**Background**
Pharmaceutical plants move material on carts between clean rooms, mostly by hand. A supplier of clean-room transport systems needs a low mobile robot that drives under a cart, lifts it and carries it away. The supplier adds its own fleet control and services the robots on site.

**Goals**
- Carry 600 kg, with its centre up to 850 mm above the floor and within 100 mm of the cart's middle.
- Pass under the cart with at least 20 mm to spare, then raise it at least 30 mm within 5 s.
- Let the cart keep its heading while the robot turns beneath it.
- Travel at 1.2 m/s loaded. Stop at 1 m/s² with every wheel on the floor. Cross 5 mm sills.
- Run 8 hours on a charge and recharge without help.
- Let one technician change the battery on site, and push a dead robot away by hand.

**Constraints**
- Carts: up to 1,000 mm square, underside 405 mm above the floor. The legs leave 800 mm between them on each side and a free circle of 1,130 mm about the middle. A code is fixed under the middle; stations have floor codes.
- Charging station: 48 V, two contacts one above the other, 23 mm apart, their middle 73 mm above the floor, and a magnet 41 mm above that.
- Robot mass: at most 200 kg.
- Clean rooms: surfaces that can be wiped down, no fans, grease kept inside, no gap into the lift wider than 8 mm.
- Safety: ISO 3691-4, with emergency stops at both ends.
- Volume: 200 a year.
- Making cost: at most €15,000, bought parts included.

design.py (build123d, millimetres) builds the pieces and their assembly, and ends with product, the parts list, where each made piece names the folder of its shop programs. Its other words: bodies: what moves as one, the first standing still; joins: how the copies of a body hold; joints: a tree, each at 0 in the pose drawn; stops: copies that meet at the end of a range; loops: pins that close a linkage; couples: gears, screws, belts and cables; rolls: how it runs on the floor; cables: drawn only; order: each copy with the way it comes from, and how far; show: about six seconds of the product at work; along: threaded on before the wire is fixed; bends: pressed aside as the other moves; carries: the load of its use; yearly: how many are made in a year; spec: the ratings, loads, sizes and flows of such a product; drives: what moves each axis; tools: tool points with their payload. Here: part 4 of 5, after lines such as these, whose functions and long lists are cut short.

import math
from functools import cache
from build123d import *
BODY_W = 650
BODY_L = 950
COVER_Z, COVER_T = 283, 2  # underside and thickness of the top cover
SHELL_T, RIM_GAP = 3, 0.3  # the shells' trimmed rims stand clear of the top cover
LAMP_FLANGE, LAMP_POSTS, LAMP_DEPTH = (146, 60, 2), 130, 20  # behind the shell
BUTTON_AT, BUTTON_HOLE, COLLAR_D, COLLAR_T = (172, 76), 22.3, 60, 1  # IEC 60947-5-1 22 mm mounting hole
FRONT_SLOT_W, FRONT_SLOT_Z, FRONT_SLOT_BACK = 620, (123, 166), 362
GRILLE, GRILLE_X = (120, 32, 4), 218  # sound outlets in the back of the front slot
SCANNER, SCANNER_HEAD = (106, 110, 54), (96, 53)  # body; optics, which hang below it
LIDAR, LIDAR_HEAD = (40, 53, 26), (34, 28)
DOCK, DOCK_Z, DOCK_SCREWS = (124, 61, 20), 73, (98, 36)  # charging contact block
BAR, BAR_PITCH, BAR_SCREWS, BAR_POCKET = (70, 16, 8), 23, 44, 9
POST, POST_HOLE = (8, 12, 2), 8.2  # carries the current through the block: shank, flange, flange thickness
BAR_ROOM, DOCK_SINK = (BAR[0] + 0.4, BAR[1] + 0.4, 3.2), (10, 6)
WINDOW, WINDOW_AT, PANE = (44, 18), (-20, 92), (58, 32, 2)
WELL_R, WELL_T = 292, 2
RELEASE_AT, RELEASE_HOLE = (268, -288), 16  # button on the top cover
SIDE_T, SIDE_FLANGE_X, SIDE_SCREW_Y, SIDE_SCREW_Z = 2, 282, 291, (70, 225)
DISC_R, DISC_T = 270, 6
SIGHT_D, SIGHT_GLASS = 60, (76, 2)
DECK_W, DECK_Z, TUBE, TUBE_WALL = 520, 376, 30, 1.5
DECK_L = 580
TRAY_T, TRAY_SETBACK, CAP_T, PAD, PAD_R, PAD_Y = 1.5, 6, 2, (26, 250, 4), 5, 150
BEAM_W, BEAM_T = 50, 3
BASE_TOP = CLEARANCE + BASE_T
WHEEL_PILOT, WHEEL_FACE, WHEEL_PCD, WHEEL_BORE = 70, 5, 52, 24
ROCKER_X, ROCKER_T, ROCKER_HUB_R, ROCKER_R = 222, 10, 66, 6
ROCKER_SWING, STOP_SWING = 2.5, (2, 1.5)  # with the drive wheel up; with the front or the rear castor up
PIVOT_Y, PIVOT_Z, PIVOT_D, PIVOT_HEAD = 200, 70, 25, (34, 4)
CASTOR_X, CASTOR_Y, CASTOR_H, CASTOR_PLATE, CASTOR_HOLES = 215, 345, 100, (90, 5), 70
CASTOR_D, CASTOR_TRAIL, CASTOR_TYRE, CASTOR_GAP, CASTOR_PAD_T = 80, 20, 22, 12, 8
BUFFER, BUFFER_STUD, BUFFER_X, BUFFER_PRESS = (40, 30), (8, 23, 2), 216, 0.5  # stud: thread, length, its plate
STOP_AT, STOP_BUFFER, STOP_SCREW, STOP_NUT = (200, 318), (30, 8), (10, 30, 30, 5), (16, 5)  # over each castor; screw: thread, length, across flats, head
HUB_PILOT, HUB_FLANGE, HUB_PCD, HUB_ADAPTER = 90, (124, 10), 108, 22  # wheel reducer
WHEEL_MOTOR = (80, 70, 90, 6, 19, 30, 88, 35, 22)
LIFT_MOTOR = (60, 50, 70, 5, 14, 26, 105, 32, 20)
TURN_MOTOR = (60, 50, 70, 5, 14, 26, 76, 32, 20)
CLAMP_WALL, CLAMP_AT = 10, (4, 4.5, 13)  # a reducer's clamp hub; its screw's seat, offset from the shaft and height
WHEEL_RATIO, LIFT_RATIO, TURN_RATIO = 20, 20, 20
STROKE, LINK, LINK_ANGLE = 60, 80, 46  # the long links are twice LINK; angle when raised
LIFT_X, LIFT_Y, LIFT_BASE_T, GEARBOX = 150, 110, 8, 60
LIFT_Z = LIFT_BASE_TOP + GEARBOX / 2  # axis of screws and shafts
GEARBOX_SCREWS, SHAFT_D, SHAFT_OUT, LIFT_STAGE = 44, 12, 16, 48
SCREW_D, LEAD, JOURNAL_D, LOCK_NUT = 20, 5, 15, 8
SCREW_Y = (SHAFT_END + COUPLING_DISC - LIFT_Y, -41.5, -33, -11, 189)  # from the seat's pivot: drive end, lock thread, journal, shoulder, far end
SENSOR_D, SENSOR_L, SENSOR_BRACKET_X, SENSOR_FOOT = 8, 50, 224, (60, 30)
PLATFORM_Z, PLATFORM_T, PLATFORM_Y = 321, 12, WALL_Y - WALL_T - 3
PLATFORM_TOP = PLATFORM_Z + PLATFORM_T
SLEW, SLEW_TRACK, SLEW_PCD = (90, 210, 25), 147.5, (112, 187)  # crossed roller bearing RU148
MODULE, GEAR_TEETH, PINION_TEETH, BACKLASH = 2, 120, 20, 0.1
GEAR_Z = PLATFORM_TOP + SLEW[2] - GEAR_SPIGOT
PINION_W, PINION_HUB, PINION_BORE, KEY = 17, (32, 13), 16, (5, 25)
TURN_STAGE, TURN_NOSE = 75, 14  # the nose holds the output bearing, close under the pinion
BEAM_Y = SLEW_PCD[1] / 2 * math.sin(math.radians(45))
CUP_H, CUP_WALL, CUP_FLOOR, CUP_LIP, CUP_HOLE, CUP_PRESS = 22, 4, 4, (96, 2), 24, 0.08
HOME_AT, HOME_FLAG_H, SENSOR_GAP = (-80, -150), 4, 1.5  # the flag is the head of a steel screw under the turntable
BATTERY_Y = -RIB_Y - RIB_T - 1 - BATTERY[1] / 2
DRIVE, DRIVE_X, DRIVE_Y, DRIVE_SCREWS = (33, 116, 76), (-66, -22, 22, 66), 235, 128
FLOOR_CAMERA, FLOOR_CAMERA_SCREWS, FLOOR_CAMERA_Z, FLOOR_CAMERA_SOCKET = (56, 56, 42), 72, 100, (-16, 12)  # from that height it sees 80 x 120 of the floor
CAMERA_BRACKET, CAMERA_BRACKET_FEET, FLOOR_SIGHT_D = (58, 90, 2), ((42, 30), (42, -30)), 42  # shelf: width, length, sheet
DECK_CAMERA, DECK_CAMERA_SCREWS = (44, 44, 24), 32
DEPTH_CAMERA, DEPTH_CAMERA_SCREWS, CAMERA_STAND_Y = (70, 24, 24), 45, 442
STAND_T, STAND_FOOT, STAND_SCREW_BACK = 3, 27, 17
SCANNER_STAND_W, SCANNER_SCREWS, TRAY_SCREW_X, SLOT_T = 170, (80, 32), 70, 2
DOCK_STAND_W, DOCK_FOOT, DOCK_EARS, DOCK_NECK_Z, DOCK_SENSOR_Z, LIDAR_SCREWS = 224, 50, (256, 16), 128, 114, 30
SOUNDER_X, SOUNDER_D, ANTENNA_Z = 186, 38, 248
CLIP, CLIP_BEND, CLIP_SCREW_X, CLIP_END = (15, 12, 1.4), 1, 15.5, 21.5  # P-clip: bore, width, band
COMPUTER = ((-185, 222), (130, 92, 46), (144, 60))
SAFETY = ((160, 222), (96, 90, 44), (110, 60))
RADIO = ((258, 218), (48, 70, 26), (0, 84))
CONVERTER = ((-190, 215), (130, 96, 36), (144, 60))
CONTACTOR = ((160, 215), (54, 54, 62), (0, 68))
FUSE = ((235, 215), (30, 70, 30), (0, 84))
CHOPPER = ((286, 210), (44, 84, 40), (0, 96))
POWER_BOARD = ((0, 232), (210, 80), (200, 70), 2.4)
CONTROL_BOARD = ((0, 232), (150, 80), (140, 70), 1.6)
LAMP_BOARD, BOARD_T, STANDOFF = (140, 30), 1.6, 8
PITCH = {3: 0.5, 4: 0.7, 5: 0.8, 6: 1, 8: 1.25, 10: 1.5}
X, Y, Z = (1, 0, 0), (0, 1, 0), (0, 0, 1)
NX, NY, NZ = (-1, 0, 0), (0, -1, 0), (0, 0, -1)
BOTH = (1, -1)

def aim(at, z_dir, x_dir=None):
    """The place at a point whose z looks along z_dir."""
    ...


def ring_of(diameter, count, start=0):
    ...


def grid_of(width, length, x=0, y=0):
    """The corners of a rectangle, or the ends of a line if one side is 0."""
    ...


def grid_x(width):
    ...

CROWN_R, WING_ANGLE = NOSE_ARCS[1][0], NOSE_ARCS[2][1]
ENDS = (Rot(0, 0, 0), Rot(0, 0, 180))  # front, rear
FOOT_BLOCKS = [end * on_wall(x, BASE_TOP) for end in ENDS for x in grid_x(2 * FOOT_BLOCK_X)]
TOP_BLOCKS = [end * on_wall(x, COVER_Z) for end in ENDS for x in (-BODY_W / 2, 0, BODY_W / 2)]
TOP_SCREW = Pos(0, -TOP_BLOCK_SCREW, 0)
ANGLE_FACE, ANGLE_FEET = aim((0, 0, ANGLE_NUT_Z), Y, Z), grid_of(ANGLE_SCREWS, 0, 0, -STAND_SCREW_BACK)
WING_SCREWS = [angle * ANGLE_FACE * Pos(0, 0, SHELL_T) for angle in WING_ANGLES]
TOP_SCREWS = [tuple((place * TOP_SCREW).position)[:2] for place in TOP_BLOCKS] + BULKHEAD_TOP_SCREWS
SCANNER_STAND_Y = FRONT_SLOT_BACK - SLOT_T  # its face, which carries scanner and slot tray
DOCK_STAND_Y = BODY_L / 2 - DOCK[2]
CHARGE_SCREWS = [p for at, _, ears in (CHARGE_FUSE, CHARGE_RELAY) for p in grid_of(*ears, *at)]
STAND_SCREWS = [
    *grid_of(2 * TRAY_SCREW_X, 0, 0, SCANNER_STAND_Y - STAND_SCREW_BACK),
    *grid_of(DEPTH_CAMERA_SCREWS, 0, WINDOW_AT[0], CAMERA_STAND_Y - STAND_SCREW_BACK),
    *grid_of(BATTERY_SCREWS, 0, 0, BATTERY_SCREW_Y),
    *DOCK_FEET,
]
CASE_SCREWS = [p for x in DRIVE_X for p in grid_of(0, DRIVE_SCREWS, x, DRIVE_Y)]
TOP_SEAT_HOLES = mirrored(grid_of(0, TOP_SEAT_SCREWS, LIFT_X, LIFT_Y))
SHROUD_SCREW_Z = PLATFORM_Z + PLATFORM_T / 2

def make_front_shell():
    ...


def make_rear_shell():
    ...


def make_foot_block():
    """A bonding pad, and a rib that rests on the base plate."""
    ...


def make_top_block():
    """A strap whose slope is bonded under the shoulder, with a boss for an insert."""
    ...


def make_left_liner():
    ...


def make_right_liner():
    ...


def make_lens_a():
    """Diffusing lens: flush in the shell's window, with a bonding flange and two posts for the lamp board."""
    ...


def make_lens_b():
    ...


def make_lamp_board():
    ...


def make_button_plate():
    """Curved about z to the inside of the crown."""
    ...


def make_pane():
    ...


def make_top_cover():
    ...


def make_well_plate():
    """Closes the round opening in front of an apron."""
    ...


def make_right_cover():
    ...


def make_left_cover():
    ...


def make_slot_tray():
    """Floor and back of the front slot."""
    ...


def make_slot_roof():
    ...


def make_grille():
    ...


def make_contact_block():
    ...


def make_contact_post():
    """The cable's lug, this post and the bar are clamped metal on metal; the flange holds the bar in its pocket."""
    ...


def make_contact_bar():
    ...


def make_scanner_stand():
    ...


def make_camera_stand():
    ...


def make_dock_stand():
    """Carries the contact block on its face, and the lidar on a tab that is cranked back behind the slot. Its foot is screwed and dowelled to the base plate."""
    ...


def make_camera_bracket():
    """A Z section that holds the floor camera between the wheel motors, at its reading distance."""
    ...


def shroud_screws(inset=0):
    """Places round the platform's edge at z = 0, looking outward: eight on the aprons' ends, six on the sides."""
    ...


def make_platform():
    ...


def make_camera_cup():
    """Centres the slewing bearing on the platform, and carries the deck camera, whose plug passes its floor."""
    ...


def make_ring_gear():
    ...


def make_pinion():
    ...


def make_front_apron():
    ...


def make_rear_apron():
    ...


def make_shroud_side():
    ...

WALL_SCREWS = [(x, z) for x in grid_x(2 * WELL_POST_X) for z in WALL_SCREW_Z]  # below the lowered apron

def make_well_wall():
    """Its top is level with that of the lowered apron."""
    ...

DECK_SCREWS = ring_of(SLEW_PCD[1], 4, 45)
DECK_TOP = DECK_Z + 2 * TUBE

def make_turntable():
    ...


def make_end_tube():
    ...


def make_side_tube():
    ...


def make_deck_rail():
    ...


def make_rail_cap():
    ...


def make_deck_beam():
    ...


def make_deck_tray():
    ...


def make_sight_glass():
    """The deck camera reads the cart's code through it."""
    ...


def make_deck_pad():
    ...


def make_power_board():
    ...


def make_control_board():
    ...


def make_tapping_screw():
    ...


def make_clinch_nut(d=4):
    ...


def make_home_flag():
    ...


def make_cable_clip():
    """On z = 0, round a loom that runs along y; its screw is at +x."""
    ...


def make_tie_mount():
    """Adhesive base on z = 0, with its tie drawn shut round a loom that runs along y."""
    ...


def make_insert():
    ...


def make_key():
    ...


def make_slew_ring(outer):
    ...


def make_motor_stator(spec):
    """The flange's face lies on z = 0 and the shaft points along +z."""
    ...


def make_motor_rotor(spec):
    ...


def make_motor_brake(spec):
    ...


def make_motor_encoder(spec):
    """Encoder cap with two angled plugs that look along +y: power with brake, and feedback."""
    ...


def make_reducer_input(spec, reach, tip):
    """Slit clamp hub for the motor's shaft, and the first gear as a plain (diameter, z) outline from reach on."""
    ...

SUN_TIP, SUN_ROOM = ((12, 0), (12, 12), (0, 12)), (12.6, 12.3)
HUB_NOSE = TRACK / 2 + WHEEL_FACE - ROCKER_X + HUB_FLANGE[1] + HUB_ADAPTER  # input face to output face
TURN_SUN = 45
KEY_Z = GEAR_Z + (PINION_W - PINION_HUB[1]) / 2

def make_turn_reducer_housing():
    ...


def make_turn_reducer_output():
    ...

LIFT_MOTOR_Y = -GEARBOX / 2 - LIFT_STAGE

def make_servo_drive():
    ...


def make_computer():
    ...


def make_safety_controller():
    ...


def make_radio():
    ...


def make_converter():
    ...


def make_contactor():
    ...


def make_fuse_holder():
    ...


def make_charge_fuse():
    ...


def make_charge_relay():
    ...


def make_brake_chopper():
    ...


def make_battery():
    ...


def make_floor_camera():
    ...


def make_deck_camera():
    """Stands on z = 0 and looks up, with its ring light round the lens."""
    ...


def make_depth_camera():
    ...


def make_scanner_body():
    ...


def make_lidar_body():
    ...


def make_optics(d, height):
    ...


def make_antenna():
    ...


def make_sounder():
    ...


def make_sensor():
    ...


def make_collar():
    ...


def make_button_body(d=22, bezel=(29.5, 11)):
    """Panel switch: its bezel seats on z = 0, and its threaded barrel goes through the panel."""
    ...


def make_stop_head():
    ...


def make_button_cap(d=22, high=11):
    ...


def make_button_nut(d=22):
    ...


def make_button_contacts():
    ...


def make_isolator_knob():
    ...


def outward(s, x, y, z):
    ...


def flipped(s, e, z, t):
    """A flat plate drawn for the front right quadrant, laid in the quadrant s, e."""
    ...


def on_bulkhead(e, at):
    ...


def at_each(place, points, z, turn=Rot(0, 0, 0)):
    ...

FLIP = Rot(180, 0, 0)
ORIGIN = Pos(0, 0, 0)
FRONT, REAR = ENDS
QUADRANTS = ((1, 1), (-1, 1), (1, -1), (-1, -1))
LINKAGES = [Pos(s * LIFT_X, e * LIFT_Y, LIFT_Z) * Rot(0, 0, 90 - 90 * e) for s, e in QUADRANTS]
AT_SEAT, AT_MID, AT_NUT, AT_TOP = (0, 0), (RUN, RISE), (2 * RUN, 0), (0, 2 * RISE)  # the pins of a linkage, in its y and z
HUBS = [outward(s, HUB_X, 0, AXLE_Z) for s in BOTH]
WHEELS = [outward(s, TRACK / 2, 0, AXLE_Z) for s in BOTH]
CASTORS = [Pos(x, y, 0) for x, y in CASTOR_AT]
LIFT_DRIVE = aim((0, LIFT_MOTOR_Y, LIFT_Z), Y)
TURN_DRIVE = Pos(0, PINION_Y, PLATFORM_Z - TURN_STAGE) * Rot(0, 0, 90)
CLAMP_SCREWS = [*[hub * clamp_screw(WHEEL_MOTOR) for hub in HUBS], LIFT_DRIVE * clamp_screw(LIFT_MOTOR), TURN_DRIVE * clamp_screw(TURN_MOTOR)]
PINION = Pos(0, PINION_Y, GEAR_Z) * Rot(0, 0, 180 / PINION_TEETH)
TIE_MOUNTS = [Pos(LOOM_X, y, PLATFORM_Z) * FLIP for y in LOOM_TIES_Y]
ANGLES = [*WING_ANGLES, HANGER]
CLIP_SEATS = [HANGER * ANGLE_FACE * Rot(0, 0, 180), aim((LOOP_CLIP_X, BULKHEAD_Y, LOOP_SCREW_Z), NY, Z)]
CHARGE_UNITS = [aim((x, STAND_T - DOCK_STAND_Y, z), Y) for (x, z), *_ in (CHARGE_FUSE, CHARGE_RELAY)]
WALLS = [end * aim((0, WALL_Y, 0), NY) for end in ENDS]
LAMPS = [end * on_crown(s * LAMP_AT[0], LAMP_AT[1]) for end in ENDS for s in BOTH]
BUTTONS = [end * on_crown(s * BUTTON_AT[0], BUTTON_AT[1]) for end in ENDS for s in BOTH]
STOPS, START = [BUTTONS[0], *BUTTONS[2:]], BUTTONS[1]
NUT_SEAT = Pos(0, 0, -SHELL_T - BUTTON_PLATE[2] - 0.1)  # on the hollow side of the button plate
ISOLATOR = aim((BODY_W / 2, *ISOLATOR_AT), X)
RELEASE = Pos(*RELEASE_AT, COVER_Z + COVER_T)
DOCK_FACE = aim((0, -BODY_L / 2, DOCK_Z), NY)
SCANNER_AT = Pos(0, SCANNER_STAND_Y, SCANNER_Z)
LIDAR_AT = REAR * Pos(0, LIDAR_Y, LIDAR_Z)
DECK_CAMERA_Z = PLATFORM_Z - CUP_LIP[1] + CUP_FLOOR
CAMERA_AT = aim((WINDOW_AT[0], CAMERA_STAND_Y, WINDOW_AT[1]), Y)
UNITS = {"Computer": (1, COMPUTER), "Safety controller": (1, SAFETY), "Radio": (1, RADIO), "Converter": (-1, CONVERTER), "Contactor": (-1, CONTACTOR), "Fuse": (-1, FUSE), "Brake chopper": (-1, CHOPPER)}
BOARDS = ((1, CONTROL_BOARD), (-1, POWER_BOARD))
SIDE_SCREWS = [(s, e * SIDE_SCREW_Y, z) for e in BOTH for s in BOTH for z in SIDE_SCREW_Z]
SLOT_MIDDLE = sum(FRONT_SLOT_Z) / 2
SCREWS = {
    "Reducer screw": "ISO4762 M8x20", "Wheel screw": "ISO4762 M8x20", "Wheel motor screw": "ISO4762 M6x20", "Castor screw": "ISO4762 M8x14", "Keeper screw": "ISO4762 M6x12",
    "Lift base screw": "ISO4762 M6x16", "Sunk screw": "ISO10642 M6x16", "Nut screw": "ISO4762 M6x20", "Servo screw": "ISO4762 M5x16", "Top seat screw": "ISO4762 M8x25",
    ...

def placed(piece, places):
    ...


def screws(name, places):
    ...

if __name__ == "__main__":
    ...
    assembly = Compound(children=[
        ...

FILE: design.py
        *placed(make_well_wall(), WALLS),  # Well wall
        *screws("Wall screw", [p for wall in WALLS for p in at_each(wall, WALL_SCREWS, 0, FLIP)]),  # Wall screw
        # platform and deck turn
        Pos(0, 0, PLATFORM_Z) * make_platform(),  # Platform-1
        *screws("Top seat screw", at_each(ORIGIN, TOP_SEAT_HOLES, PLATFORM_TOP)),  # Top seat screw
        Pos(0, 0, PLATFORM_Z) * make_camera_cup(),  # Camera cup-1
        Pos(0, 0, DECK_CAMERA_Z) * make_deck_camera(),  # Deck camera-1
        Pos(0, 0, PLATFORM_TOP) * make_slew_ring(False),  # Slewing bearing inner-1
        Pos(0, 0, PLATFORM_TOP) * make_slew_ring(True),  # Slewing bearing outer-1
        *screws("Bearing screw", at_each(ORIGIN, ring_of(SLEW_PCD[0], 6), PLATFORM_Z, FLIP)),  # Bearing screw
        Pos(0, 0, GEAR_Z) * make_ring_gear(),  # Ring gear-1
        *screws("Gear screw", at_each(ORIGIN, ring_of(SLEW_PCD[1], 6), PLATFORM_TOP + 8.6, FLIP)),  # Gear screw
        TURN_DRIVE * make_turn_reducer_housing(),  # Turn reducer-1
        TURN_DRIVE * make_reducer_input(TURN_MOTOR, TURN_SUN, SUN_TIP),  # Turn reducer input-1
        PINION * Pos(0, 0, PLATFORM_Z - TURN_STAGE - GEAR_Z) * make_turn_reducer_output(),  # Turn reducer output-1
        TURN_DRIVE * make_motor_stator(TURN_MOTOR),  # Turn motor-1
        TURN_DRIVE * make_motor_rotor(TURN_MOTOR),  # Turn rotor-1
        TURN_DRIVE * make_motor_brake(TURN_MOTOR),  # Turn brake-1
        TURN_DRIVE * make_motor_encoder(TURN_MOTOR),  # Turn encoder-1
        *screws("Clamp screw", CLAMP_SCREWS),  # Clamp screw
        *screws("Turn drive screw", at_each(TURN_DRIVE, ring_of(TURN_MOTOR[2], 4, 45), TURN_STAGE + PLATFORM_T)),  # Turn drive screw
        PINION * make_pinion(),  # Pinion-1
        PINION * Pos(PINION_BORE / 2 - 3, 0, KEY_Z - GEAR_Z) * make_key(),  # Key-1
        *screws("Set screw", [PINION * aim((PINION_HUB[0] / 2, 0, -PINION_HUB[1] / 2), X)]),  # Set screw
        make_front_apron(),  # Front apron-1
        *placed(make_tie_mount(), TIE_MOUNTS),  # Tie mount
        *placed(make_cable_clip(), [seat * Pos(-CLIP_SCREW_X, 0, 0) for seat in CLIP_SEATS]),  # Cable clip
        *screws("Clip screw", [seat * Pos(0, 0, 2 * CLIP[2] + 0.2) for seat in CLIP_SEATS]),  # Clip screw
        REAR * make_rear_apron(),  # Rear apron-1
        *placed(make_shroud_side(), ENDS),  # Shroud side
        *screws("Shroud screw", [Pos(0, 0, SHROUD_SCREW_Z) * place for place in shroud_screws()]),  # Shroud screw
        # deck
        Pos(0, 0, DECK_Z - DISC_T) * make_turntable(),  # Turntable-1
        Pos(*HOME_AT, DECK_Z - DISC_T) * FLIP * make_home_flag(),  # Home flag-1
        *placed(make_end_tube(), [end * Pos(0, (DECK_L - TUBE) / 2, DECK_Z + TUBE / 2) for end in ENDS]),  # End tube
        *placed(make_side_tube(), [end * Pos((DECK_W - TUBE) / 2, 0, DECK_Z + TUBE / 2) * Rot(0, 0, -90) for end in ENDS]),  # Side tube
        *placed(make_deck_rail(), [end * Pos((DECK_W - TUBE) / 2, 0, DECK_TOP - TUBE / 2) * Rot(0, 0, -90) for end in ENDS]),  # Deck rail
        *placed(make_rail_cap(), [aim((s * (DECK_W - TUBE) / 2, e * (DECK_L / 2 - CAP_T), DECK_TOP - TUBE / 2), (0, e, 0)) for s, e in QUADRANTS]),  # Rail cap
        *placed(make_deck_beam(), [Pos(0, e * BEAM_Y, DECK_Z) for e in BOTH]),  # Deck beam
        Pos(0, 0, DECK_TOP) * make_deck_tray(),  # Deck tray-1
        *placed(make_sight_glass(), [Pos(0, 0, z) for z in (DECK_TOP - TRAY_T, DECK_Z + SIGHT_GLASS[1])]),  # Sight glass
        *placed(make_deck_pad(), [Pos(s * (DECK_W - TUBE) / 2, e * PAD_Y, DECK_TOP) for s, e in QUADRANTS]),  # Deck pad
        *screws("Deck screw", at_each(ORIGIN, DECK_SCREWS, DECK_Z + BEAM_T)),  # Deck screw
        # supply and controls
        Pos(0, BATTERY_Y, BASE_TOP) * make_battery(),  # Battery-1
        *placed(make_servo_drive(), [Pos(x, DRIVE_Y, BASE_TOP) for x in DRIVE_X]),  # Servo drive
        Pos(0, 0, BASE_TOP) * make_camera_bracket(),  # Camera bracket-1

        Pos(0, 0, FLOOR_CAMERA_Z) * make_floor_camera(),  # Floor camera-1
        on_bulkhead(1, COMPUTER[0]) * make_computer(),  # Computer-1
        on_bulkhead(1, SAFETY[0]) * make_safety_controller(),  # Safety controller-1
        on_bulkhead(1, RADIO[0]) * make_radio(),  # Radio-1
        on_bulkhead(-1, CONVERTER[0]) * make_converter(),  # Converter-1
        on_bulkhead(-1, CONTACTOR[0]) * make_contactor(),  # Contactor-1
        on_bulkhead(-1, FUSE[0]) * make_fuse_holder(),  # Fuse-1
        on_bulkhead(-1, CHOPPER[0]) * make_brake_chopper(),  # Brake chopper-1
        *screws("Case screw", at_each(ORIGIN, CASE_SCREWS, BASE_TOP + 2) + at_each(ORIGIN, grid_of(0, FLOOR_CAMERA_SCREWS), FLOOR_CAMERA_Z + 2)
                + [p for e, (at, _, ears) in UNITS.values() for p in at_each(on_bulkhead(e, at), grid_of(*ears), 2)] + at_each(ORIGIN, CAMERA_BRACKET_FEET, BASE_TOP + CAMERA_BRACKET[2])
                + [aim((x, STAND_T + 2 - DOCK_STAND_Y, z), Y) for x, z in CHARGE_SCREWS]),  # Case screw
        on_bulkhead(1, CONTROL_BOARD[0]) * Pos(0, 0, STANDOFF) * make_control_board(),  # Control board-1
        on_bulkhead(-1, POWER_BOARD[0]) * Pos(0, 0, STANDOFF) * make_power_board(),  # Power board-1
        *screws("Board screw", [p for e, b in BOARDS for p in at_each(on_bulkhead(e, b[0]), grid_of(*b[2]), STANDOFF + b[3])]),  # Board screw
        # sensors and charging contacts
        Pos(0, SCANNER_STAND_Y, BASE_TOP) * make_scanner_stand(),  # Scanner stand-1
        REAR * Pos(0, DOCK_STAND_Y, BASE_TOP) * make_dock_stand(),  # Dock stand-1
        Pos(WINDOW_AT[0], CAMERA_STAND_Y, BASE_TOP) * make_camera_stand(),  # Camera stand-1
        *screws("Stand screw", at_each(ORIGIN, STAND_SCREWS, BASE_TOP + STAND_T)),  # Stand screw
        make_slot_tray(),  # Slot tray-1
        *placed(make_slot_roof(), [flipped(s, 1, FRONT_SLOT_Z[1], SLOT_T) for s in BOTH]),  # Slot roof
        *screws("Tray screw", [aim((x, FRONT_SLOT_BACK, SLOT_MIDDLE), Y) for x in grid_x(2 * TRAY_SCREW_X)]),  # Tray screw
        *placed(make_clinch_nut(), [aim((x, SCANNER_STAND_Y - STAND_T, SLOT_MIDDLE), NY) for x in grid_x(2 * TRAY_SCREW_X)]),  # Tray nut
        *placed(make_grille(), [aim((s * GRILLE_X, FRONT_SLOT_BACK, SLOT_MIDDLE), Y) for s in BOTH]),  # Grille
        aim((SOUNDER_X, SCANNER_STAND_Y, SLOT_MIDDLE + 2), NY) * make_sounder(),  # Speaker-1
        aim((-SOUNDER_X, SCANNER_STAND_Y, SLOT_MIDDLE + 2), NY) * make_sounder(),  # Buzzer-1
        SCANNER_AT * make_scanner_body(),  # Scanner-1
        SCANNER_AT * Pos(0, SCANNER[1] / 2 + 2, 0) * make_optics(*SCANNER_HEAD),  # Scanner optics-1
        *screws("Scanner screw", [SCANNER_AT * aim((x, -STAND_T, z), NY) for x, z in grid_of(*SCANNER_SCREWS, 0, SCANNER[2] / 2)]),  # Scanner screw
        LIDAR_AT * make_lidar_body(),  # Lidar-1
        LIDAR_AT * Pos(0, LIDAR[1] - LIDAR[0] / 2, 0) * make_optics(*LIDAR_HEAD),  # Lidar optics-1
        CAMERA_AT * make_depth_camera(),  # Depth camera-1
        *screws("Camera screw", [LIDAR_AT * aim((x, -STAND_T, LIDAR[2] / 2), NY) for x in grid_x(LIDAR_SCREWS)] + at_each(CAMERA_AT, grid_of(DEPTH_CAMERA_SCREWS, 0), -STAND_T, FLIP)
                + at_each(ORIGIN, grid_of(DECK_CAMERA_SCREWS, 0), PLATFORM_Z - CUP_LIP[1], FLIP)),  # Camera screw
        DOCK_FACE * make_contact_block(),  # Contact block-1
        *placed(make_contact_bar(), at_each(DOCK_FACE, grid_of(0, BAR_PITCH), -BAR_POCKET)),  # Contact bar
        *placed(make_contact_post(), at_each(DOCK_FACE, grid_of(BAR_SCREWS, BAR_PITCH), -DOCK[2])),  # Contact post
        *screws("Bar screw", at_each(DOCK_FACE, grid_of(BAR_SCREWS, BAR_PITCH), -DOCK[2] - POST[2], FLIP)),  # Bar screw
        *placed(make_clinch_nut(5), at_each(DOCK_FACE, grid_of(*DOCK_SCREWS), -DOCK[2] - STAND_T, FLIP)),  # Dock nut
        *screws("Dock screw", at_each(DOCK_FACE, grid_of(*DOCK_SCREWS), -DOCK_SINK[1])),  # Dock screw
        CHARGE_UNITS[0] * make_charge_fuse(),  # Charge fuse-1
        CHARGE_UNITS[1] * make_charge_relay(),  # Charge relay-1
        aim((0, SHELL_T + 2 - BODY_L / 2, DOCK_SENSOR_Z), NY) * make_sensor(),  # Dock sensor-1
        # covers, lamps and buttons
        make_front_shell(),  # Front shell-1
        REAR * make_rear_shell(),  # Rear shell-1
        *placed(make_foot_block(), FOOT_BLOCKS),  # Foot block
        *placed(make_top_block(), TOP_BLOCKS),  # Top block
        *placed(make_insert(), [block * TOP_SCREW for block in TOP_BLOCKS]),  # Insert
        *placed(make_antenna(), [end * aim((0, BODY_L / 2 - SHELL_T, ANTENNA_Z), NY) for end in ENDS]),  # Antenna
        *screws("Shell screw", WING_SCREWS),  # Shell screw
        REAR * make_left_liner(),  # Left liner-1
        REAR * make_right_liner(),  # Right liner-1
        aim((WINDOW_AT[0], BODY_L / 2 - SHELL_T, WINDOW_AT[1]), NY) * make_pane(),  # Pane-1
        *placed(make_lens_a(), LAMPS[::2]),  # Lens A
        *placed(make_lens_b(), LAMPS[1::2]),  # Lens B
        *placed(make_lamp_board(), [lamp * Pos(0, 0, -LAMP_DEPTH - BOARD_T) for lamp in LAMPS]),  # Lamp board
        *placed(make_tapping_screw(), [p for lamp in LAMPS for p in at_each(lamp, grid_of(LAMP_POSTS, 0), -LAMP_DEPTH - BOARD_T, FLIP)]),  # Lamp screw
        *placed(make_button_plate(), [button * aim((0, 0, -CROWN_R), Y, Z) for button in BUTTONS]),  # Button plate
        *placed(make_collar(), STOPS),  # Stop collar
        *placed(make_button_body(), [stop * Pos(0, 0, COLLAR_T) for stop in STOPS]),  # Stop button
        *placed(make_stop_head(), [stop * Pos(0, 0, COLLAR_T) for stop in STOPS]),  # Stop head
        *placed(make_button_nut(), [stop * NUT_SEAT for stop in STOPS]),  # Stop nut
        *placed(make_button_contacts(), [stop * Pos(0, 0, COLLAR_T) for stop in STOPS]),  # Stop contacts
        START * make_collar(),  # Start collar-1
        START * Pos(0, 0, COLLAR_T) * make_button_body(),  # Start button-1
        START * Pos(0, 0, COLLAR_T) * make_button_cap(),  # Start cap-1
        START * NUT_SEAT * make_button_nut(),  # Start nut-1
        START * Pos(0, 0, COLLAR_T) * make_button_contacts(),  # Start contacts-1
        Pos(BODY_W / 2, 0, 0) * make_right_cover(),  # Right cover-1
        REAR * Pos(BODY_W / 2, 0, 0) * make_left_cover(),  # Left cover-1
        *screws("Side screw", [outward(s, BODY_W / 2, y, z) for s, y, z in SIDE_SCREWS]),  # Side screw
        ISOLATOR * make_button_body(22, (34, 6)),  # Main switch-1
        ISOLATOR * make_isolator_knob(),  # Main switch knob-1
        ISOLATOR * Pos(0, 0, -SIDE_T) * make_button_nut(),  # Main switch nut-1
        ISOLATOR * make_button_contacts(),  # Main switch contacts-1
        Pos(0, 0, COVER_Z) * make_top_cover(),  # Top cover-1
        *placed(make_well_plate(), [end * Pos(0, 0, COVER_Z - WELL_T) for end in ENDS]),  # Well plate
        *screws("Top screw", at_each(ORIGIN, TOP_SCREWS, COVER_Z + COVER_T)),  # Top screw
        RELEASE * make_button_body(RELEASE_HOLE, (20, 2)),  # Release button-1
        RELEASE * make_button_cap(RELEASE_HOLE, 2),  # Release cap-1
        RELEASE * Pos(0, 0, -COVER_T) * make_button_nut(RELEASE_HOLE),  # Release nut-1
    ])


# ================================================================ product
def some(name, count, k=0, start=0):
    """The k-th run of count copies of a piece, after the first start copies."""
    return [f"{name}-{start + k * count + i}" for i in range(1, count + 1)]


def each(k, *names):
    """The k-th share of several pieces; (name, count) takes that many copies."""
    return [copy for name in names for copy in (some(*name, k) if isinstance(name, tuple) else some(name, 1, k))]


def made(material, finish, *names, **more):
    return {name: {"folder": name.lower().replace(" ", "_"), "material": material, "finish": finish, **more} for name in names}


def unit(bought, *parts, **more):
    """The parts of one bought unit, each as (name, material, finish, grams) and then its threads."""
    return {name: {"bought": bought, "material": material, "finish": finish, "grams": grams, **({"threads": threads} if threads else {}), **more} for name, material, finish, grams, *threads in parts}


def thread(d, start, end, pitch=None, male=False):
    return {"male": male, "d": d, "pitch": pitch or PITCH[d], "from": list(start), "to": list(end)}


def threads_at(d, points, z0, z1):
    return [thread(d, (x, y, z0), (x, y, z1)) for x, y in points]


def servo(name, watts, torque, grams):
    stator, rotor, brake, encoder = (round(grams * share) for share in (0.58, 0.2, 0.16, 0.06))
    return unit(f"servo motor 48 V {watts} W, {torque} N m at 3000 rpm, with 24 V spring brake for that torque and encoder", (f"{name} motor", "aluminium", "black anodised aluminium", stator),
                (f"{name} rotor", "steel", "bright steel", rotor), (f"{name} brake", "steel", "grey steel", brake), (f"{name} encoder", "plastic", "black plastic", encoder))


def motor_threads(spec):
    return threads_at(spec[3], ring_of(spec[2], 4, 45), 0, 14)


def clamp_thread(spec):
    y, z = spec[4] / 2 + CLAMP_AT[1], CLAMP_AT[2]
    return thread(4, (-0.5, y, z), (-12, y, z))


def ball_screw(end, hand):
    return unit(f"ball screw and nut 20 x 5, {hand} hand, thread 200 long, 15.2 kN, end machined",
                (f"{end} screw", "bearing steel", "bright steel", 500, thread(JOURNAL_D, (0, 0, SCREW_Y[1]), (0, 0, SCREW_Y[2]), 1, True)), (f"{end} ball nut", "bearing steel", "grey steel", 338))


def switch(bought, body, d, moving, nut, *contacts):
    return unit(bought, (body, "pa6", "black plastic", 14, thread(d, (0, 0, -13), (0, 0, -0.5), 1.5, True)), (moving[0], "pc", moving[1], 10),
                (nut, "pa6", "grey plastic", 4, thread(d, (0, 0, -5), (0, 0, 0), 1.5)), *[(name, "pa6", "grey plastic", 28) for name in contacts])


def scanner_threads(size, holes, d):
    return [thread(d, (x, 0, z), (x, 10, z)) for x, z in grid_of(*holes, 0, size[2] / 2)]


STEEL, S355, SHEET, ALU, ALU_SHEET, INOX, HARD = "mild steel S235", "structural steel S355", "steel DC01", "aluminium 6061-T6", "aluminium 5052-H32", "stainless steel 304", "alloy steel 42CrMo4"
LINED = "mild steel strip with sintered bronze and PTFE lining"
BODY_GREY, FRAME_GREY = "#6f7686 paint", "#2f3338 paint"
CUBE_FEET = grid_of(GEARBOX_SCREWS, GEARBOX_SCREWS)
PIECES = {
    **made(STEEL, FRAME_GREY, "Base plate", "Web", "Rib", "Cheek", "Stop pad", "Stop gusset", "Tie bar", "Scanner stand", "Dock stand"),
    **made(S355, FRAME_GREY, "Bed pad", "Rocker plate", "Lever plate", "Rocker boss", "Rocker pad", "Buffer pad"),
    **made(STEEL, "zinc steel", "Front bulkhead", "Rear bulkhead", "Keeper", "Camera stand", "Sensor bracket", "Cable guard", "Stop tube", "Angle bracket", "Camera bracket"),
    **made(S355, "zinc steel", "Long link", "Short link"),
    **made("steel C45", "blackened steel", "Bottom seat", "Nut block", "Rail", "Ring gear", "Cross shaft"),
    **made(HARD, "ground steel", "Rocker pin", "Seat pin", "Trunnion", "Mid pin", "Top pin", "Pinion"),
    **made("cast iron", "grey paint", "Wheel core"),
    **made("TPU", "#c9762b plastic", "Tread"),
    **made(ALU, "anodised aluminium", "Lift base", "Top seat", "Platform", "Camera cup", "Well post"),
    **made(ALU, "black anodised aluminium", "Turntable"),
    **made(INOX, "brushed stainless steel", "Front apron", "Rear apron", "End tube", "Side tube", "Deck rail", "Rail cap", "Deck beam", "Deck tray"),
    **made(SHEET, "#1d2026 paint", "Shroud side"),
    **made("rubber NBR", "black rubber", "Deck pad"),
    **made("ABS", BODY_GREY, "Front shell", "Rear shell"),
    **made(ALU_SHEET, BODY_GREY, "Right cover", "Left cover", "Top cover"),
    **made(ALU_SHEET, "#4a4f5a paint", "Slot tray", "Slot roof"),
    **made("PA12", BODY_GREY, "Left liner", "Right liner"),
    **made("PA12", "black plastic", "Grille"),
    **made("PC", "#a8dcff plastic", "Lens A", "Lens B"),
    **made("ABS", "black plastic", "Foot block", "Top block", "Button plate"),
    **made(ALU_SHEET, "#1d2026 paint", "Well plate", "Well wall"),
    **made("acrylic", "#101318 plastic", "Pane"),
    **made("acrylic", "clear", "Sight glass"),
    **made("acetal (POM)", "black plastic", "Contact block"),
    **made("copper", "copper", "Contact bar"),
    **made("brass C360", "brass", "Contact post"),
    **made("FR4", "green", "Power board", "Control board", "Lamp board"),
    **{name: {"bought": size} for name, size in SCREWS.items()},
    "Lamp screw": {"bought": "TAPPING 2.9x9.5"}, "Home flag": {"bought": "ISO4017 M6x8"}, "Dock nut": {"bought": "CLINCH M5"}, "Standoff": {"bought": "STANDOFF M3x10"},
    **{name: {"bought": "CLINCH M4"} for name in ("Top nut", "Side nut", "Case nut", "Tray nut")},
    "Insert": {"bought": "INSERT M4x6"}, "Dowel": {"bought": "ISO2338 6x14"}, "Sensor nut": {"bought": "ISO4035 M8x1"},
    "Rocker stop nut": {"bought": "ISO4035 M10"}, "Bracket nut": {"bought": "CLINCH M5"},
    "Roller inner": {"bought": "BEARING 6201"}, "Roller outer": {"bought": "BEARING 6201"},
    **unit("parallel key 5 x 5 x 25, round ends, DIN 6885", ("Key", "steel", "bright steel", 5)),
    **unit("parallel key 4 x 4 x 28, round ends, DIN 6885", ("Cross key", "steel", "bright steel", 3.4)),
    **unit("rubber buffer 40 x 30, 55 Shore A, 220 N/mm, with stud M8 x 23", ("Buffer stud", "steel", "zinc steel", 28, thread(BUFFER_STUD[0], (0, 0, 0), (0, 0, -BUFFER_STUD[1]), male=True)),
           ("Lever buffer", "rubber NR", "black rubber", 41)),
    **unit("adjustable stop M10 x 30 with bonded rubber buffer 30 x 8, 70 Shore A", ("Rocker stop", "steel", "zinc steel", 49, thread(STOP_SCREW[0], (0, 0, 0), (0, 0, -STOP_SCREW[1]), male=True)),
           ("Stop buffer", "rubber NBR", "black rubber", 7)),
    **unit("shim ring 25 x 35 x 0.5, steel, DIN 988", ("Shim ring", "steel strip, cold rolled", "steel", 1.85)),
    **unit("nylon P-clip 15 mm, 12 wide, M5, black", ("Cable clip", "pa6", "black plastic", 1.57)),
    **unit("self-adhesive cable tie mount 18 x 18, with tie 3.6", ("Tie mount", "pa6", "black plastic", 1.7)),
    **unit("thin-walled rubber cable grommet 40 x 34 for 2 mm sheet", ("Grommet", "rubber", "black rubber", 5), flexible=True),
    **unit("flanged composite bush 25 x 28 x 16.5, flange 35", ("Pivot bush", LINED, "tin-plated steel", 19)),
    **unit("flanged composite bush 15 x 17 x 9, flange 23", ("Link bush", LINED, "bronze", 5)),
    **unit("shaft circlip DIN 471 15 x 1, groove 14.3 x 1.1", ("Pin clip", "spring steel", "blackened spring steel", 0.8), flexible=True),
    **unit("shaft circlip DIN 471 12 x 1, groove 11.5 x 1.1", ("Roller clip", "spring steel", "blackened spring steel", 0.5), flexible=True),
    **unit("bore circlip DIN 472 35 x 1.5, groove 37 x 1.6", ("Bore clip", "spring steel", "blackened spring steel", 3.5), flexible=True),
    **unit("matched pair of 60 degree ball screw support bearings 760202, 15 x 35 x 22, sealed, 15 kN static axial",
           ("Thrust bearing inner", "bearing steel", "ground steel", 30), ("Thrust bearing outer", "bearing steel", "ground steel", 70)),
    **unit("bearing lock nut M15 x 1", ("Lock nut", "steel", "blackened steel", 20, thread(JOURNAL_D, (0, 0, -LOCK_NUT), (0, 0, 0), 1))),
    **unit("bolted crossed roller bearing 90 x 210 x 25, static 76.8 kN", ("Slewing bearing outer", "bearing steel", "ground steel", 3041),
           ("Slewing bearing inner", "bearing steel", "ground steel", 1859, *threads_at(8, ring_of(SLEW_PCD[0], 12), 0, SLEW[2]))),
    **unit("rigid clamp coupling 12 x 12 with keyway, 30 x 33, 50 N m", ("Rigid coupling", "steel", "blackened steel", 140)),
    **unit("Oldham coupling 12 x 12, 30 x 33, steel clamp hubs, one with keyway and one keyless, 20 N m", ("Coupling", "steel", "blackened steel", 125)),
    **unit("friction torque limiter with Oldham coupling 12 x 12, 45 x 49, keyed clamp hubs, set to slip at 12 N m", ("Slip coupling", "steel", "blackened steel", 295)),
    **ball_screw("Front", "right"), **ball_screw("Rear", "left"),
    **servo("Wheel", 750, 2.4, 3000), **servo("Lift", 600, 1.9, 2000), **servo("Turn", 400, 1.27, 1600),
    **unit("planetary wheel reducer, size 90, 20:1, 90 N m, flange output on taper roller bearings, with oil seal",
           ("Wheel reducer", "steel", "grey steel", 2000, *motor_threads(WHEEL_MOTOR), *threads_at(8, ring_of(HUB_PCD, 6, 30), HUB_ADAPTER, HUB_ADAPTER + HUB_FLANGE[1])),
           ("Wheel reducer input", "steel", "bright steel", 200, clamp_thread(WHEEL_MOTOR)), ("Wheel reducer output", "steel", "bright steel", 1200, *threads_at(8, ring_of(WHEEL_PCD, 6), HUB_NOSE, HUB_NOSE - 14))),
    **unit("right-angle planetary reducer, size 60, 20:1, 40 N m, 64 N m peak, keyed through shaft 12",
           ("Lift reducer", "aluminium", "anodised aluminium", 1200, *motor_threads(LIFT_MOTOR), *[thread(6, (x, GEARBOX / 2, z - LIFT_MOTOR_Y), (x, GEARBOX / 2 - 12, z - LIFT_MOTOR_Y)) for x, z in CUBE_FEET]),
           ("Lift reducer input", "steel", "bright steel", 190, clamp_thread(LIFT_MOTOR)), ("Lift reducer output", "steel", "bright steel", 110)),
    **unit("spiral bevel gearbox, size 60, 1:1, 18 N m, 36 N m peak, keyed shafts 12", ("Bevel box", "aluminium", "anodised aluminium", 560, *threads_at(6, CUBE_FEET, -GEARBOX / 2, 12 - GEARBOX / 2)),
           ("Bevel input", "steel", "bright steel", 60), ("Bevel output", "steel", "bright steel", 110)),
    **unit("planetary reducer, size 60, 20:1, 44 N m, keyed shaft 16 on taper roller bearings, 3.2 kN radial",
           ("Turn reducer", "aluminium", "anodised aluminium", 900, *motor_threads(TURN_MOTOR), *threads_at(5, ring_of(TURN_MOTOR[2], 4, 45), TURN_STAGE, TURN_STAGE - 13)),
           ("Turn reducer input", "steel", "bright steel", 160, clamp_thread(TURN_MOTOR)), ("Turn reducer output", "steel", "bright steel", 260)),
    **unit("twin-wheel swivel castor 80 polyurethane, top plate 90 x 90, 100 high, 300 kg", ("Castor plate", "steel", "zinc steel", 430), ("Castor fork", "steel", "zinc steel", 440),
           ("Castor wheels", "polyurethane", "#c9762b plastic", 520)),
    **unit("LiFePO4 battery pack 48 V 32 Ah 60 A, with protection board, thermistors and shunt", ("Battery", "steel", "#23488c paint", 15000)),
    **unit("servo drive 48 V 20 A, 60 A peak, CANopen, safe torque off, brake output with its own supply", ("Servo drive", "aluminium", "black anodised aluminium", 380)),
    **unit("navigation computer 24 V 25 W, passively cooled, with inertial sensor", ("Computer", "aluminium", "grey anodised aluminium", 750)),
    **unit("two-channel safety controller 24 V 5 W, with four encoder inputs and timed relay outputs 3 A", ("Safety controller", "pc", "yellow plastic", 320)),
    **unit("Wi-Fi client with Ethernet switch 24 V 5 W", ("Radio", "aluminium", "#2c5f7a paint", 160)),
    **unit("DC-DC converter 48 V to 24 V 200 W", ("Converter", "aluminium", "anodised aluminium", 520)),
    **unit("DC contactor 48 V 150 A, coil 24 V, with mirror contact", ("Contactor", "pa6", "black plastic", 330)),
    **unit("brake chopper 48 V, on at 59 V, with resistor 2.2 ohm for 1.5 kJ and thermal cut-out", ("Brake chopper", "aluminium", "anodised aluminium", 280)),
    **unit("fuse holder with bolt-down fuse 58 V 80 A", ("Fuse", "pa6", "red plastic", 80)),
    **unit("fuse holder with bolt-down fuse 58 V 30 A", ("Charge fuse", "pa6", "red plastic", 40)),
    **unit("DC relay 60 V 50 A, normally open, coil 24 V, with auxiliary contact", ("Charge relay", "pa6", "black plastic", 90)),
    **unit("magnetic field sensor M8 x 1, range 60 mm, 24 V PNP", ("Dock sensor", "brass", "nickel", 15, thread(SENSOR_D, (0, 0, 0), (0, 0, -SENSOR_L), 1, True))),
    **unit("floor code camera 24 V 3 W with ring light", ("Floor camera", "aluminium", "black anodised aluminium", 190)),
    **unit("cart code camera 24 V 3 W with ring light", ("Deck camera", "aluminium", "black anodised aluminium", 100, *threads_at(3, grid_of(DECK_CAMERA_SCREWS, 0), 0, 7))),
    **unit("depth camera USB 5 V 2 W", ("Depth camera", "aluminium", "black anodised aluminium", 70, *threads_at(3, grid_of(DEPTH_CAMERA_SCREWS, 0), 0, 7))),
    **unit("safety laser scanner 24 V 8 W", ("Scanner", "aluminium", "#2b2e35 paint", 650, *scanner_threads(SCANNER, SCANNER_SCREWS, 5)), ("Scanner optics", "pc", "#7a0c16 plastic", 200)),
    **unit("2D lidar 24 V 3 W with field output", ("Lidar", "aluminium", "#2a3c9e paint", 90, *scanner_threads(LIDAR, (LIDAR_SCREWS, 0), 3)), ("Lidar optics", "pc", "black plastic", 40)),
    **unit("inductive sensor M8 x 1, range 3 mm, 24 V PNP", ("Sensor", "brass", "nickel", 15, thread(SENSOR_D, (0, 0, 0), (0, 0, -SENSOR_L), 1, True))),
    **unit("self-adhesive Wi-Fi antenna", ("Antenna", "abs", "black plastic", 8)),
    **unit("loudspeaker 38 mm 8 ohm 2 W", ("Speaker", "steel", "black plastic", 30)),
    **unit("warning buzzer 38 mm 24 V", ("Buzzer", "abs", "black plastic", 20)),
    **unit("yellow legend plate 60 mm for a 22 mm button", ("Stop collar", "pvc", "#e2b414 plastic", 3)),
    **unit("black legend plate 60 mm for a 22 mm button", ("Start collar", "pvc", "black plastic", 3)),
    **switch("emergency stop switch, 22 mm, low 40 mm mushroom head, 2 NC, 24 V", "Stop button", 22, ("Stop head", "#a3121c plastic"), "Stop nut", "Stop contacts"),
    **switch("lit push button switch, 22 mm, 1 NO, 24 V", "Start button", 22, ("Start cap", "#5cf0b4 plastic"), "Start nut", "Start contacts"),
    **switch("selector switch 22 mm, 2 positions, 2 NO, 60 V 5 A", "Main switch", 22, ("Main switch knob", "black plastic"), "Main switch nut", "Main switch contacts"),
    **switch("push button 16 mm, momentary, 2 NO, 24 V", "Release button", RELEASE_HOLE, ("Release cap", "black plastic"), "Release nut"),
}

SIDES = tuple(enumerate(zip(("right", "left"), BOTH)))
CORNERS = tuple(enumerate(zip(("front right", "front left", "rear right", "rear left"), QUADRANTS)))
SCREW_OF = [*some("Front screw", 2), *some("Rear screw", 2)]
NUT_OF = [*some("Front ball nut", 2), *some("Rear ball nut", 2)]


def shafts_of(k):
    """What turns with the ball screw of linkage k."""
    return [SCREW_OF[k], *each(k, "Coupling", "Lock nut", "Thrust bearing inner")]


def point(place):
    return [round(v, 3) for v in place.position]


def pin_of(k, at):
    return point(LINKAGES[k] * Pos(0, *at))


BODIES = {
    "frame": ["Base plate-1"],
    "platform": [*each(0, "Platform", "Camera cup", "Deck camera", "Slewing bearing inner", "Turn reducer", "Turn motor", "Turn brake", "Turn encoder", "Front apron", "Rear apron", ("Shroud side", 2), ("Tie mount", 2),
                       ("Shroud screw", 14), ("Top seat", 4), ("Top pin", 4), ("Top seat screw", 8), ("Bearing screw", 6), ("Turn drive screw", 4), "Cable clip", "Clip screw"),
                 "Angle bracket-5", "Bracket nut-5", *some("Panel screw", 2, 8),
                 *some("Servo screw", 4, 1), *some("Camera screw", 2, 2), "Sensor-5", "Sensor nut-5", *[clip for k in range(4) for clip in some("Pin clip", 6, k)[4:]]],
    "deck": each(0, "Slewing bearing outer", "Ring gear", "Turntable", "Home flag", "Deck tray", ("Sight glass", 2), ("Gear screw", 6), ("End tube", 2), ("Side tube", 2), ("Deck rail", 2), ("Rail cap", 4), ("Deck beam", 2), ("Deck pad", 4), ("Deck screw", 4)),
    "pinion": each(0, "Pinion", "Key", "Set screw", "Turn reducer output"),
    "turn rotor": [*each(0, "Turn rotor", "Turn reducer input"), "Clamp screw-4"],
    "cross shafts": each(0, "Lift reducer output", ("Rigid coupling", 2), ("Slip coupling", 2), ("Cross shaft", 2), ("Cross key", 2), ("Bevel input", 2)),
    "lift rotor": [*each(0, "Lift rotor", "Lift reducer input"), "Clamp screw-3"],
}
JOINTS = [
    {"name": "lift", "type": "slide", "on": "frame", "moves": "platform", "at": [0, 0, PLATFORM_Z], "axis": Z, "range": [-STROKE, 0]},
    {"name": "deck turn", "type": "hinge", "on": "platform", "moves": "deck", "at": [0, 0, PLATFORM_TOP], "axis": Z, "range": [-360, 360]},
    {"name": "pinion", "type": "hinge", "on": "platform", "moves": "pinion", "at": point(PINION), "axis": Z},
    {"name": "turn rotor", "type": "hinge", "on": "platform", "moves": "turn rotor", "at": point(TURN_DRIVE), "axis": Z},
    {"name": "cross shafts", "type": "hinge", "on": "frame", "moves": "cross shafts", "at": [0, 0, LIFT_Z], "axis": X},
    {"name": "lift rotor", "type": "hinge", "on": "frame", "moves": "lift rotor", "at": point(LIFT_DRIVE), "axis": Y},
]
COUPLES = [
    {"follows": "pinion", "drive": "deck turn", "ratio": -GEAR_TEETH / PINION_TEETH, "between": ["Pinion-1", "Ring gear-1"]},
    {"follows": "turn rotor", "drive": "pinion", "ratio": TURN_RATIO, "between": ["Turn reducer input-1", "Turn reducer output-1"], "unit": True},
]
# The lift's range is that between its hard stops. The sensors switch a little before them, and the servo halts 0.5 short of each.
STOPS_AT = [{"joint": "lift", "at": -STROKE, "between": ["Top seat-1", "Bottom seat-1"]}, {"joint": "lift", "at": 0, "between": [NUT_OF[0], "Stop tube-1"]}]
LOOPS, JOINS = [], []
ON_AN_ARM = ("Rocker boss", "Rocker pad", "Buffer pad", ("Pivot bush", 2), "Castor plate", ("Castor screw", 4))


def join(kind, firsts, seconds):
    """Each of the first copies to its partner among the second, which they share evenly."""
    JOINS.extend([copy, seconds[i * len(seconds) // len(firsts)], kind] for i, copy in enumerate(firsts))


for k, (side, s) in SIDES:
    BODIES[f"{side} rocker"] = each(k, "Rocker plate", "Wheel reducer", "Wheel motor", "Wheel brake", "Wheel encoder", ("Wheel motor screw", 4), ("Reducer screw", 6)) + each(k + 2, *ON_AN_ARM)
    BODIES[f"{side} lever"] = each(k, "Lever plate", "Buffer stud", "Lever buffer", *ON_AN_ARM)
    BODIES[f"{side} wheel"] = each(k, "Wheel reducer output", "Wheel core", "Tread", ("Wheel screw", 6))
    BODIES[f"{side} rotor"] = each(k, "Wheel rotor", "Wheel reducer input", "Clamp screw")
    BODIES[f"{side} screws"] = [f"Bevel output-{k + 1}", *shafts_of(k), *shafts_of(k + 2)]
    JOINTS += [
        {"name": f"{side} rocker", "type": "hinge", "on": "frame", "moves": f"{side} rocker", "at": [s * ROCKER_X, -PIVOT_Y, PIVOT_Z], "axis": X, "range": [-STOP_SWING[1], ROCKER_SWING], "holds_by": "load"},
        {"name": f"{side} lever", "type": "hinge", "on": "frame", "moves": f"{side} lever", "at": [s * ROCKER_X, PIVOT_Y, PIVOT_Z], "axis": NX, "range": [-STOP_SWING[0], ROCKER_SWING], "holds_by": "load"},
        {"name": f"{side} wheel", "type": "hinge", "on": f"{side} rocker", "moves": f"{side} wheel", "at": point(WHEELS[k]), "axis": X},
        {"name": f"{side} rotor", "type": "hinge", "on": f"{side} rocker", "moves": f"{side} rotor", "at": point(HUBS[k]), "axis": X},
        {"name": f"{side} screws", "type": "hinge", "on": "frame", "moves": f"{side} screws", "at": [s * LIFT_X, 0, LIFT_Z], "axis": Y},
    ]
    COUPLES += [{"follows": f"{side} rotor", "drive": f"{side} wheel", "ratio": WHEEL_RATIO, "between": each(k, "Wheel reducer input", "Wheel reducer output"), "unit": True},
                {"follows": f"{side} screws", "drive": f"front {side} nut", "ratio": -360 / LEAD, "between": [SCREW_OF[k], NUT_OF[k]], "unit": True}]
    for arm, i, swing in (("Lever", k, STOP_SWING[0]), ("Rocker", k + 2, STOP_SWING[1])):
        STOPS_AT += [{"joint": f"{side} {arm.lower()}", "at": ROCKER_SWING, "between": each(k, f"{arm} plate") + each(i, "Bed pad")},
                     {"joint": f"{side} {arm.lower()}", "at": -swing, "between": each(i, "Rocker pad", "Stop buffer")}]
# The motor turns both bevel boxes and all four screws. Couples form a tree, so they are listed backward from the front right nut,
# and the left box and the rear nuts keep step through the platform
COUPLES += [
    {"follows": "cross shafts", "drive": "right screws", "ratio": 1, "between": ["Bevel input-1", "Bevel output-1"], "unit": True},
    {"follows": "lift rotor", "drive": "cross shafts", "ratio": LIFT_RATIO, "between": ["Lift reducer input-1", "Lift reducer output-1"], "unit": True},
]
for k, (corner, (s, e)) in CORNERS:
    BODIES[f"{corner} swivel"] = each(k, "Castor fork")
    BODIES[f"{corner} castor"] = each(k, "Castor wheels")
    BODIES[f"{corner} nut"] = [NUT_OF[k], *each(k, "Nut block", ("Nut screw", 4), ("Trunnion", 2), ("Roller inner", 2), ("Roller clip", 2))]
    BODIES[f"{corner} rollers"] = some("Roller outer", 2, k)
    BODIES[f"{corner} long links"] = [*each(k, ("Long link", 2), "Mid pin"), *some("Link bush", 6, k, 16), *some("Pin clip", 6, k)[2:4]]
    BODIES[f"{corner} short links"] = each(k, ("Short link", 2), ("Link bush", 4))
    JOINTS += [
        {"name": f"{corner} swivel", "type": "hinge", "on": corner.split()[1] + (" lever" if e > 0 else " rocker"), "moves": f"{corner} swivel", "at": point(CASTORS[k] * Pos(0, 0, CASTOR_H)), "axis": Z},
        {"name": f"{corner} castor", "type": "hinge", "on": f"{corner} swivel", "moves": f"{corner} castor", "at": point(CASTORS[k] * Pos(0, -CASTOR_TRAIL, CASTOR_D / 2)), "axis": X},
        {"name": f"{corner} nut", "type": "slide", "on": "frame", "moves": f"{corner} nut", "at": pin_of(k, AT_NUT), "axis": [0, e, 0]},
        {"name": f"{corner} rollers", "type": "hinge", "on": f"{corner} nut", "moves": f"{corner} rollers", "at": pin_of(k, AT_NUT), "axis": X},
        {"name": f"{corner} long links", "type": "hinge", "on": f"{corner} nut", "moves": f"{corner} long links", "at": pin_of(k, AT_NUT), "axis": X},
        {"name": f"{corner} short links", "type": "hinge", "on": "frame", "moves": f"{corner} short links", "at": pin_of(k, AT_SEAT), "axis": X},
    ]
    LOOPS += [{"between": [f"{corner} long links", "platform"], "at": pin_of(k, AT_TOP), "axis": X}, {"between": [f"{corner} long links", f"{corner} short links"], "at": pin_of(k, AT_MID), "axis": X}]
    join("clamp", each(k, "Coupling") * 2, [SCREW_OF[k], f"Bevel output-{k % 2 + 1}"])

# MAG fillet welds on chassis, rockers and levers; TIG on slot tray and deck
join("weld", each(0, ("Web", 2), ("Rib", 2), ("Cheek", 4)), ["Base plate-1"])
for web in some("Web", 2):
    join("weld", some("Rib", 2), [web])
join("weld", some("Bed pad", 4), some("Web", 2) * 2)
join("weld", some("Bed pad", 4), some("Cheek", 4))
join("weld", each(0, ("Stop pad", 4), ("Stop gusset", 4)), some("Web", 2) * 4)
join("weld", some("Stop gusset", 4), some("Stop pad", 4))
join("weld", some("Web", 2) * 2, some("Tie bar", 2))
join("weld", each(0, ("Rocker boss", 4), ("Rocker pad", 4), ("Buffer pad", 4)), each(0, ("Lever plate", 2), ("Rocker plate", 2)) * 3)
join("weld", some("Slot roof", 2), ["Slot tray-1"])
for tube in some("End tube", 2) + some("Deck beam", 2):
    join("weld", some("Side tube", 2), [tube])
join("weld", some("Deck rail", 2), some("Side tube", 2))
join("weld", some("Rail cap", 4), some("Deck rail", 2) * 2)
join("weld", each(0, ("Deck rail", 2), ("End tube", 2)), ["Deck tray-1"])
join("overmould", some("Tread", 2), some("Wheel core", 2))
# Clinch nuts and standoffs are pressed until the sheet flows into their undercut, which is left undrawn
for name, count in (("Top nut", 6), ("Side nut", 8), ("Case nut", 20), ("Standoff", 8)):
    join("press", some(name, count), ["Front bulkhead-1", "Rear bulkhead-1"])
join("press", some("Bracket nut", 6), [*some("Angle bracket", 5), "Front bulkhead-1"])
join("press", some("Case nut", 2, 10), ["Camera bracket-1"])
join("press", some("Tray nut", 2), ["Scanner stand-1"])
join("press", some("Dock nut", 4), ["Dock stand-1"])
join("snap", some("Grommet", 6), ["Front bulkhead-1", "Rear bulkhead-1"])
# Bushes and dowels are sold oversize for their seats, and are drawn at their nominal size
join("press", some("Pivot bush", 8), some("Rocker boss", 4))
join("press", some("Link bush", 16), some("Short link", 8))
join("press", some("Link bush", 24, 0, 16), some("Long link", 8))
join("press", some("Seat pin", 8), some("Bottom seat", 4))
join("press", some("Trunnion", 8), some("Nut block", 4))

join("press", some("Dowel", 4), ["Bed pad-1", "Bed pad-4", "Base plate-1", "Base plate-1"])
join("press", ["Camera cup-1"], ["Platform-1"])
join("press", some("Insert", 6), some("Top block", 6))  # pressed in hot
for k in range(2):
    join("clamp", each(k, "Rigid coupling", "Rigid coupling", "Slip coupling", "Slip coupling"), ["Lift reducer output-1", *each(k, "Cross shaft", "Cross shaft", "Bevel input")])
join("clamp", each(0, ("Wheel reducer input", 2), "Lift reducer input", "Turn reducer input"), each(0, ("Wheel rotor", 2), "Lift rotor", "Turn rotor"))
join("glue", some("Stop tube", 4), some("Bottom seat", 4))
join("glue", some("Deck pad", 4), some("Deck rail", 2) * 2)
for name, count in (("Antenna", 2), ("Top block", 6), ("Foot block", 4), ("Lens A", 2), ("Lens B", 2), ("Button plate", 4)):
    join("glue", some(name, count), ["Front shell-1", "Rear shell-1"])
join("glue", each(0, "Left liner", "Right liner"), ["Rear shell-1"])
join("glue", ["Pane-1", *some("Sight glass", 2)], ["Front shell-1", "Deck tray-1", "Turntable-1"])
join("glue", some("Tie mount", 2), ["Platform-1"])
join("glue", some("Well plate", 2), ["Top cover-1"])
join("glue", each(0, ("Grille", 2), "Speaker", "Buzzer"), ["Slot tray-1"])


# ---------------------------------------------------------------- order of assembly
def put(copies, way=Z, travel=300):
    return {"put": [copies] if isinstance(copies, str) else copies, "from": list(way), "travel": travel}


def built(name, steps, way=Z, travel=300):
    """A group that is built aside, and then put in."""
    return [{"group": name, "steps": steps}, put(f"@{name}", way, travel)]


def way_of(place, sign=1):
    return [round(sign * v, 4) for v in place.z_axis.direction]


def motor_steps(name, k, fixings, clamp, way):
    return [put(each(k, f"{name} motor", f"{name} rotor", f"{name} brake", f"{name} encoder"), way, 60), put(fixings, way, 170), put(each(clamp, "Clamp screw"), way_of(CLAMP_SCREWS[clamp]), 70)]


def clip_steps(k):
    return [put(each(k, "Cable clip"), way_of(CLIP_SEATS[k]), 30), put(each(k, "Clip screw"), way_of(CLIP_SEATS[k]), 20)]


def angle_steps(k):
    angle, way = ANGLES[k], way_of(ANGLES[k])
    steps = [put(each(k, "Angle bracket")), put(each(k, "Bracket nut"), way_of(angle * ANGLE_FACE, -1), 8)]
    return [*built(f"angle bracket {k + 1}", steps, way, 120), put(some("Panel screw", 2, k, 8), way, 80)]


def bulkhead_steps(k, name, e, units):
    """Each bulkhead is fitted out on the bench."""
    nuts, out = some("Side nut", 4, k), (0, e, 0)
    steps = [put(f"{name.capitalize()}-1"), put(some("Top nut", 3, k), NZ, 10), put(nuts[:2], NX, 10), put(nuts[2:], X, 10), put(each(k, ("Standoff", 4), ("Case nut", 10)), (0, -e, 0), 20),
             *([put("Bracket nut-6", out, 20), *clip_steps(1)] if e > 0 else []),
             put(some("Grommet", 3, k), out, 20), put(each(0, *units), out, 100), put(some("Case screw", 10, k + 1) + some("Board screw", 4, k), out, 70)]
    return [*built(name, steps), put(some("Panel screw", 4, k), Z, 20)]
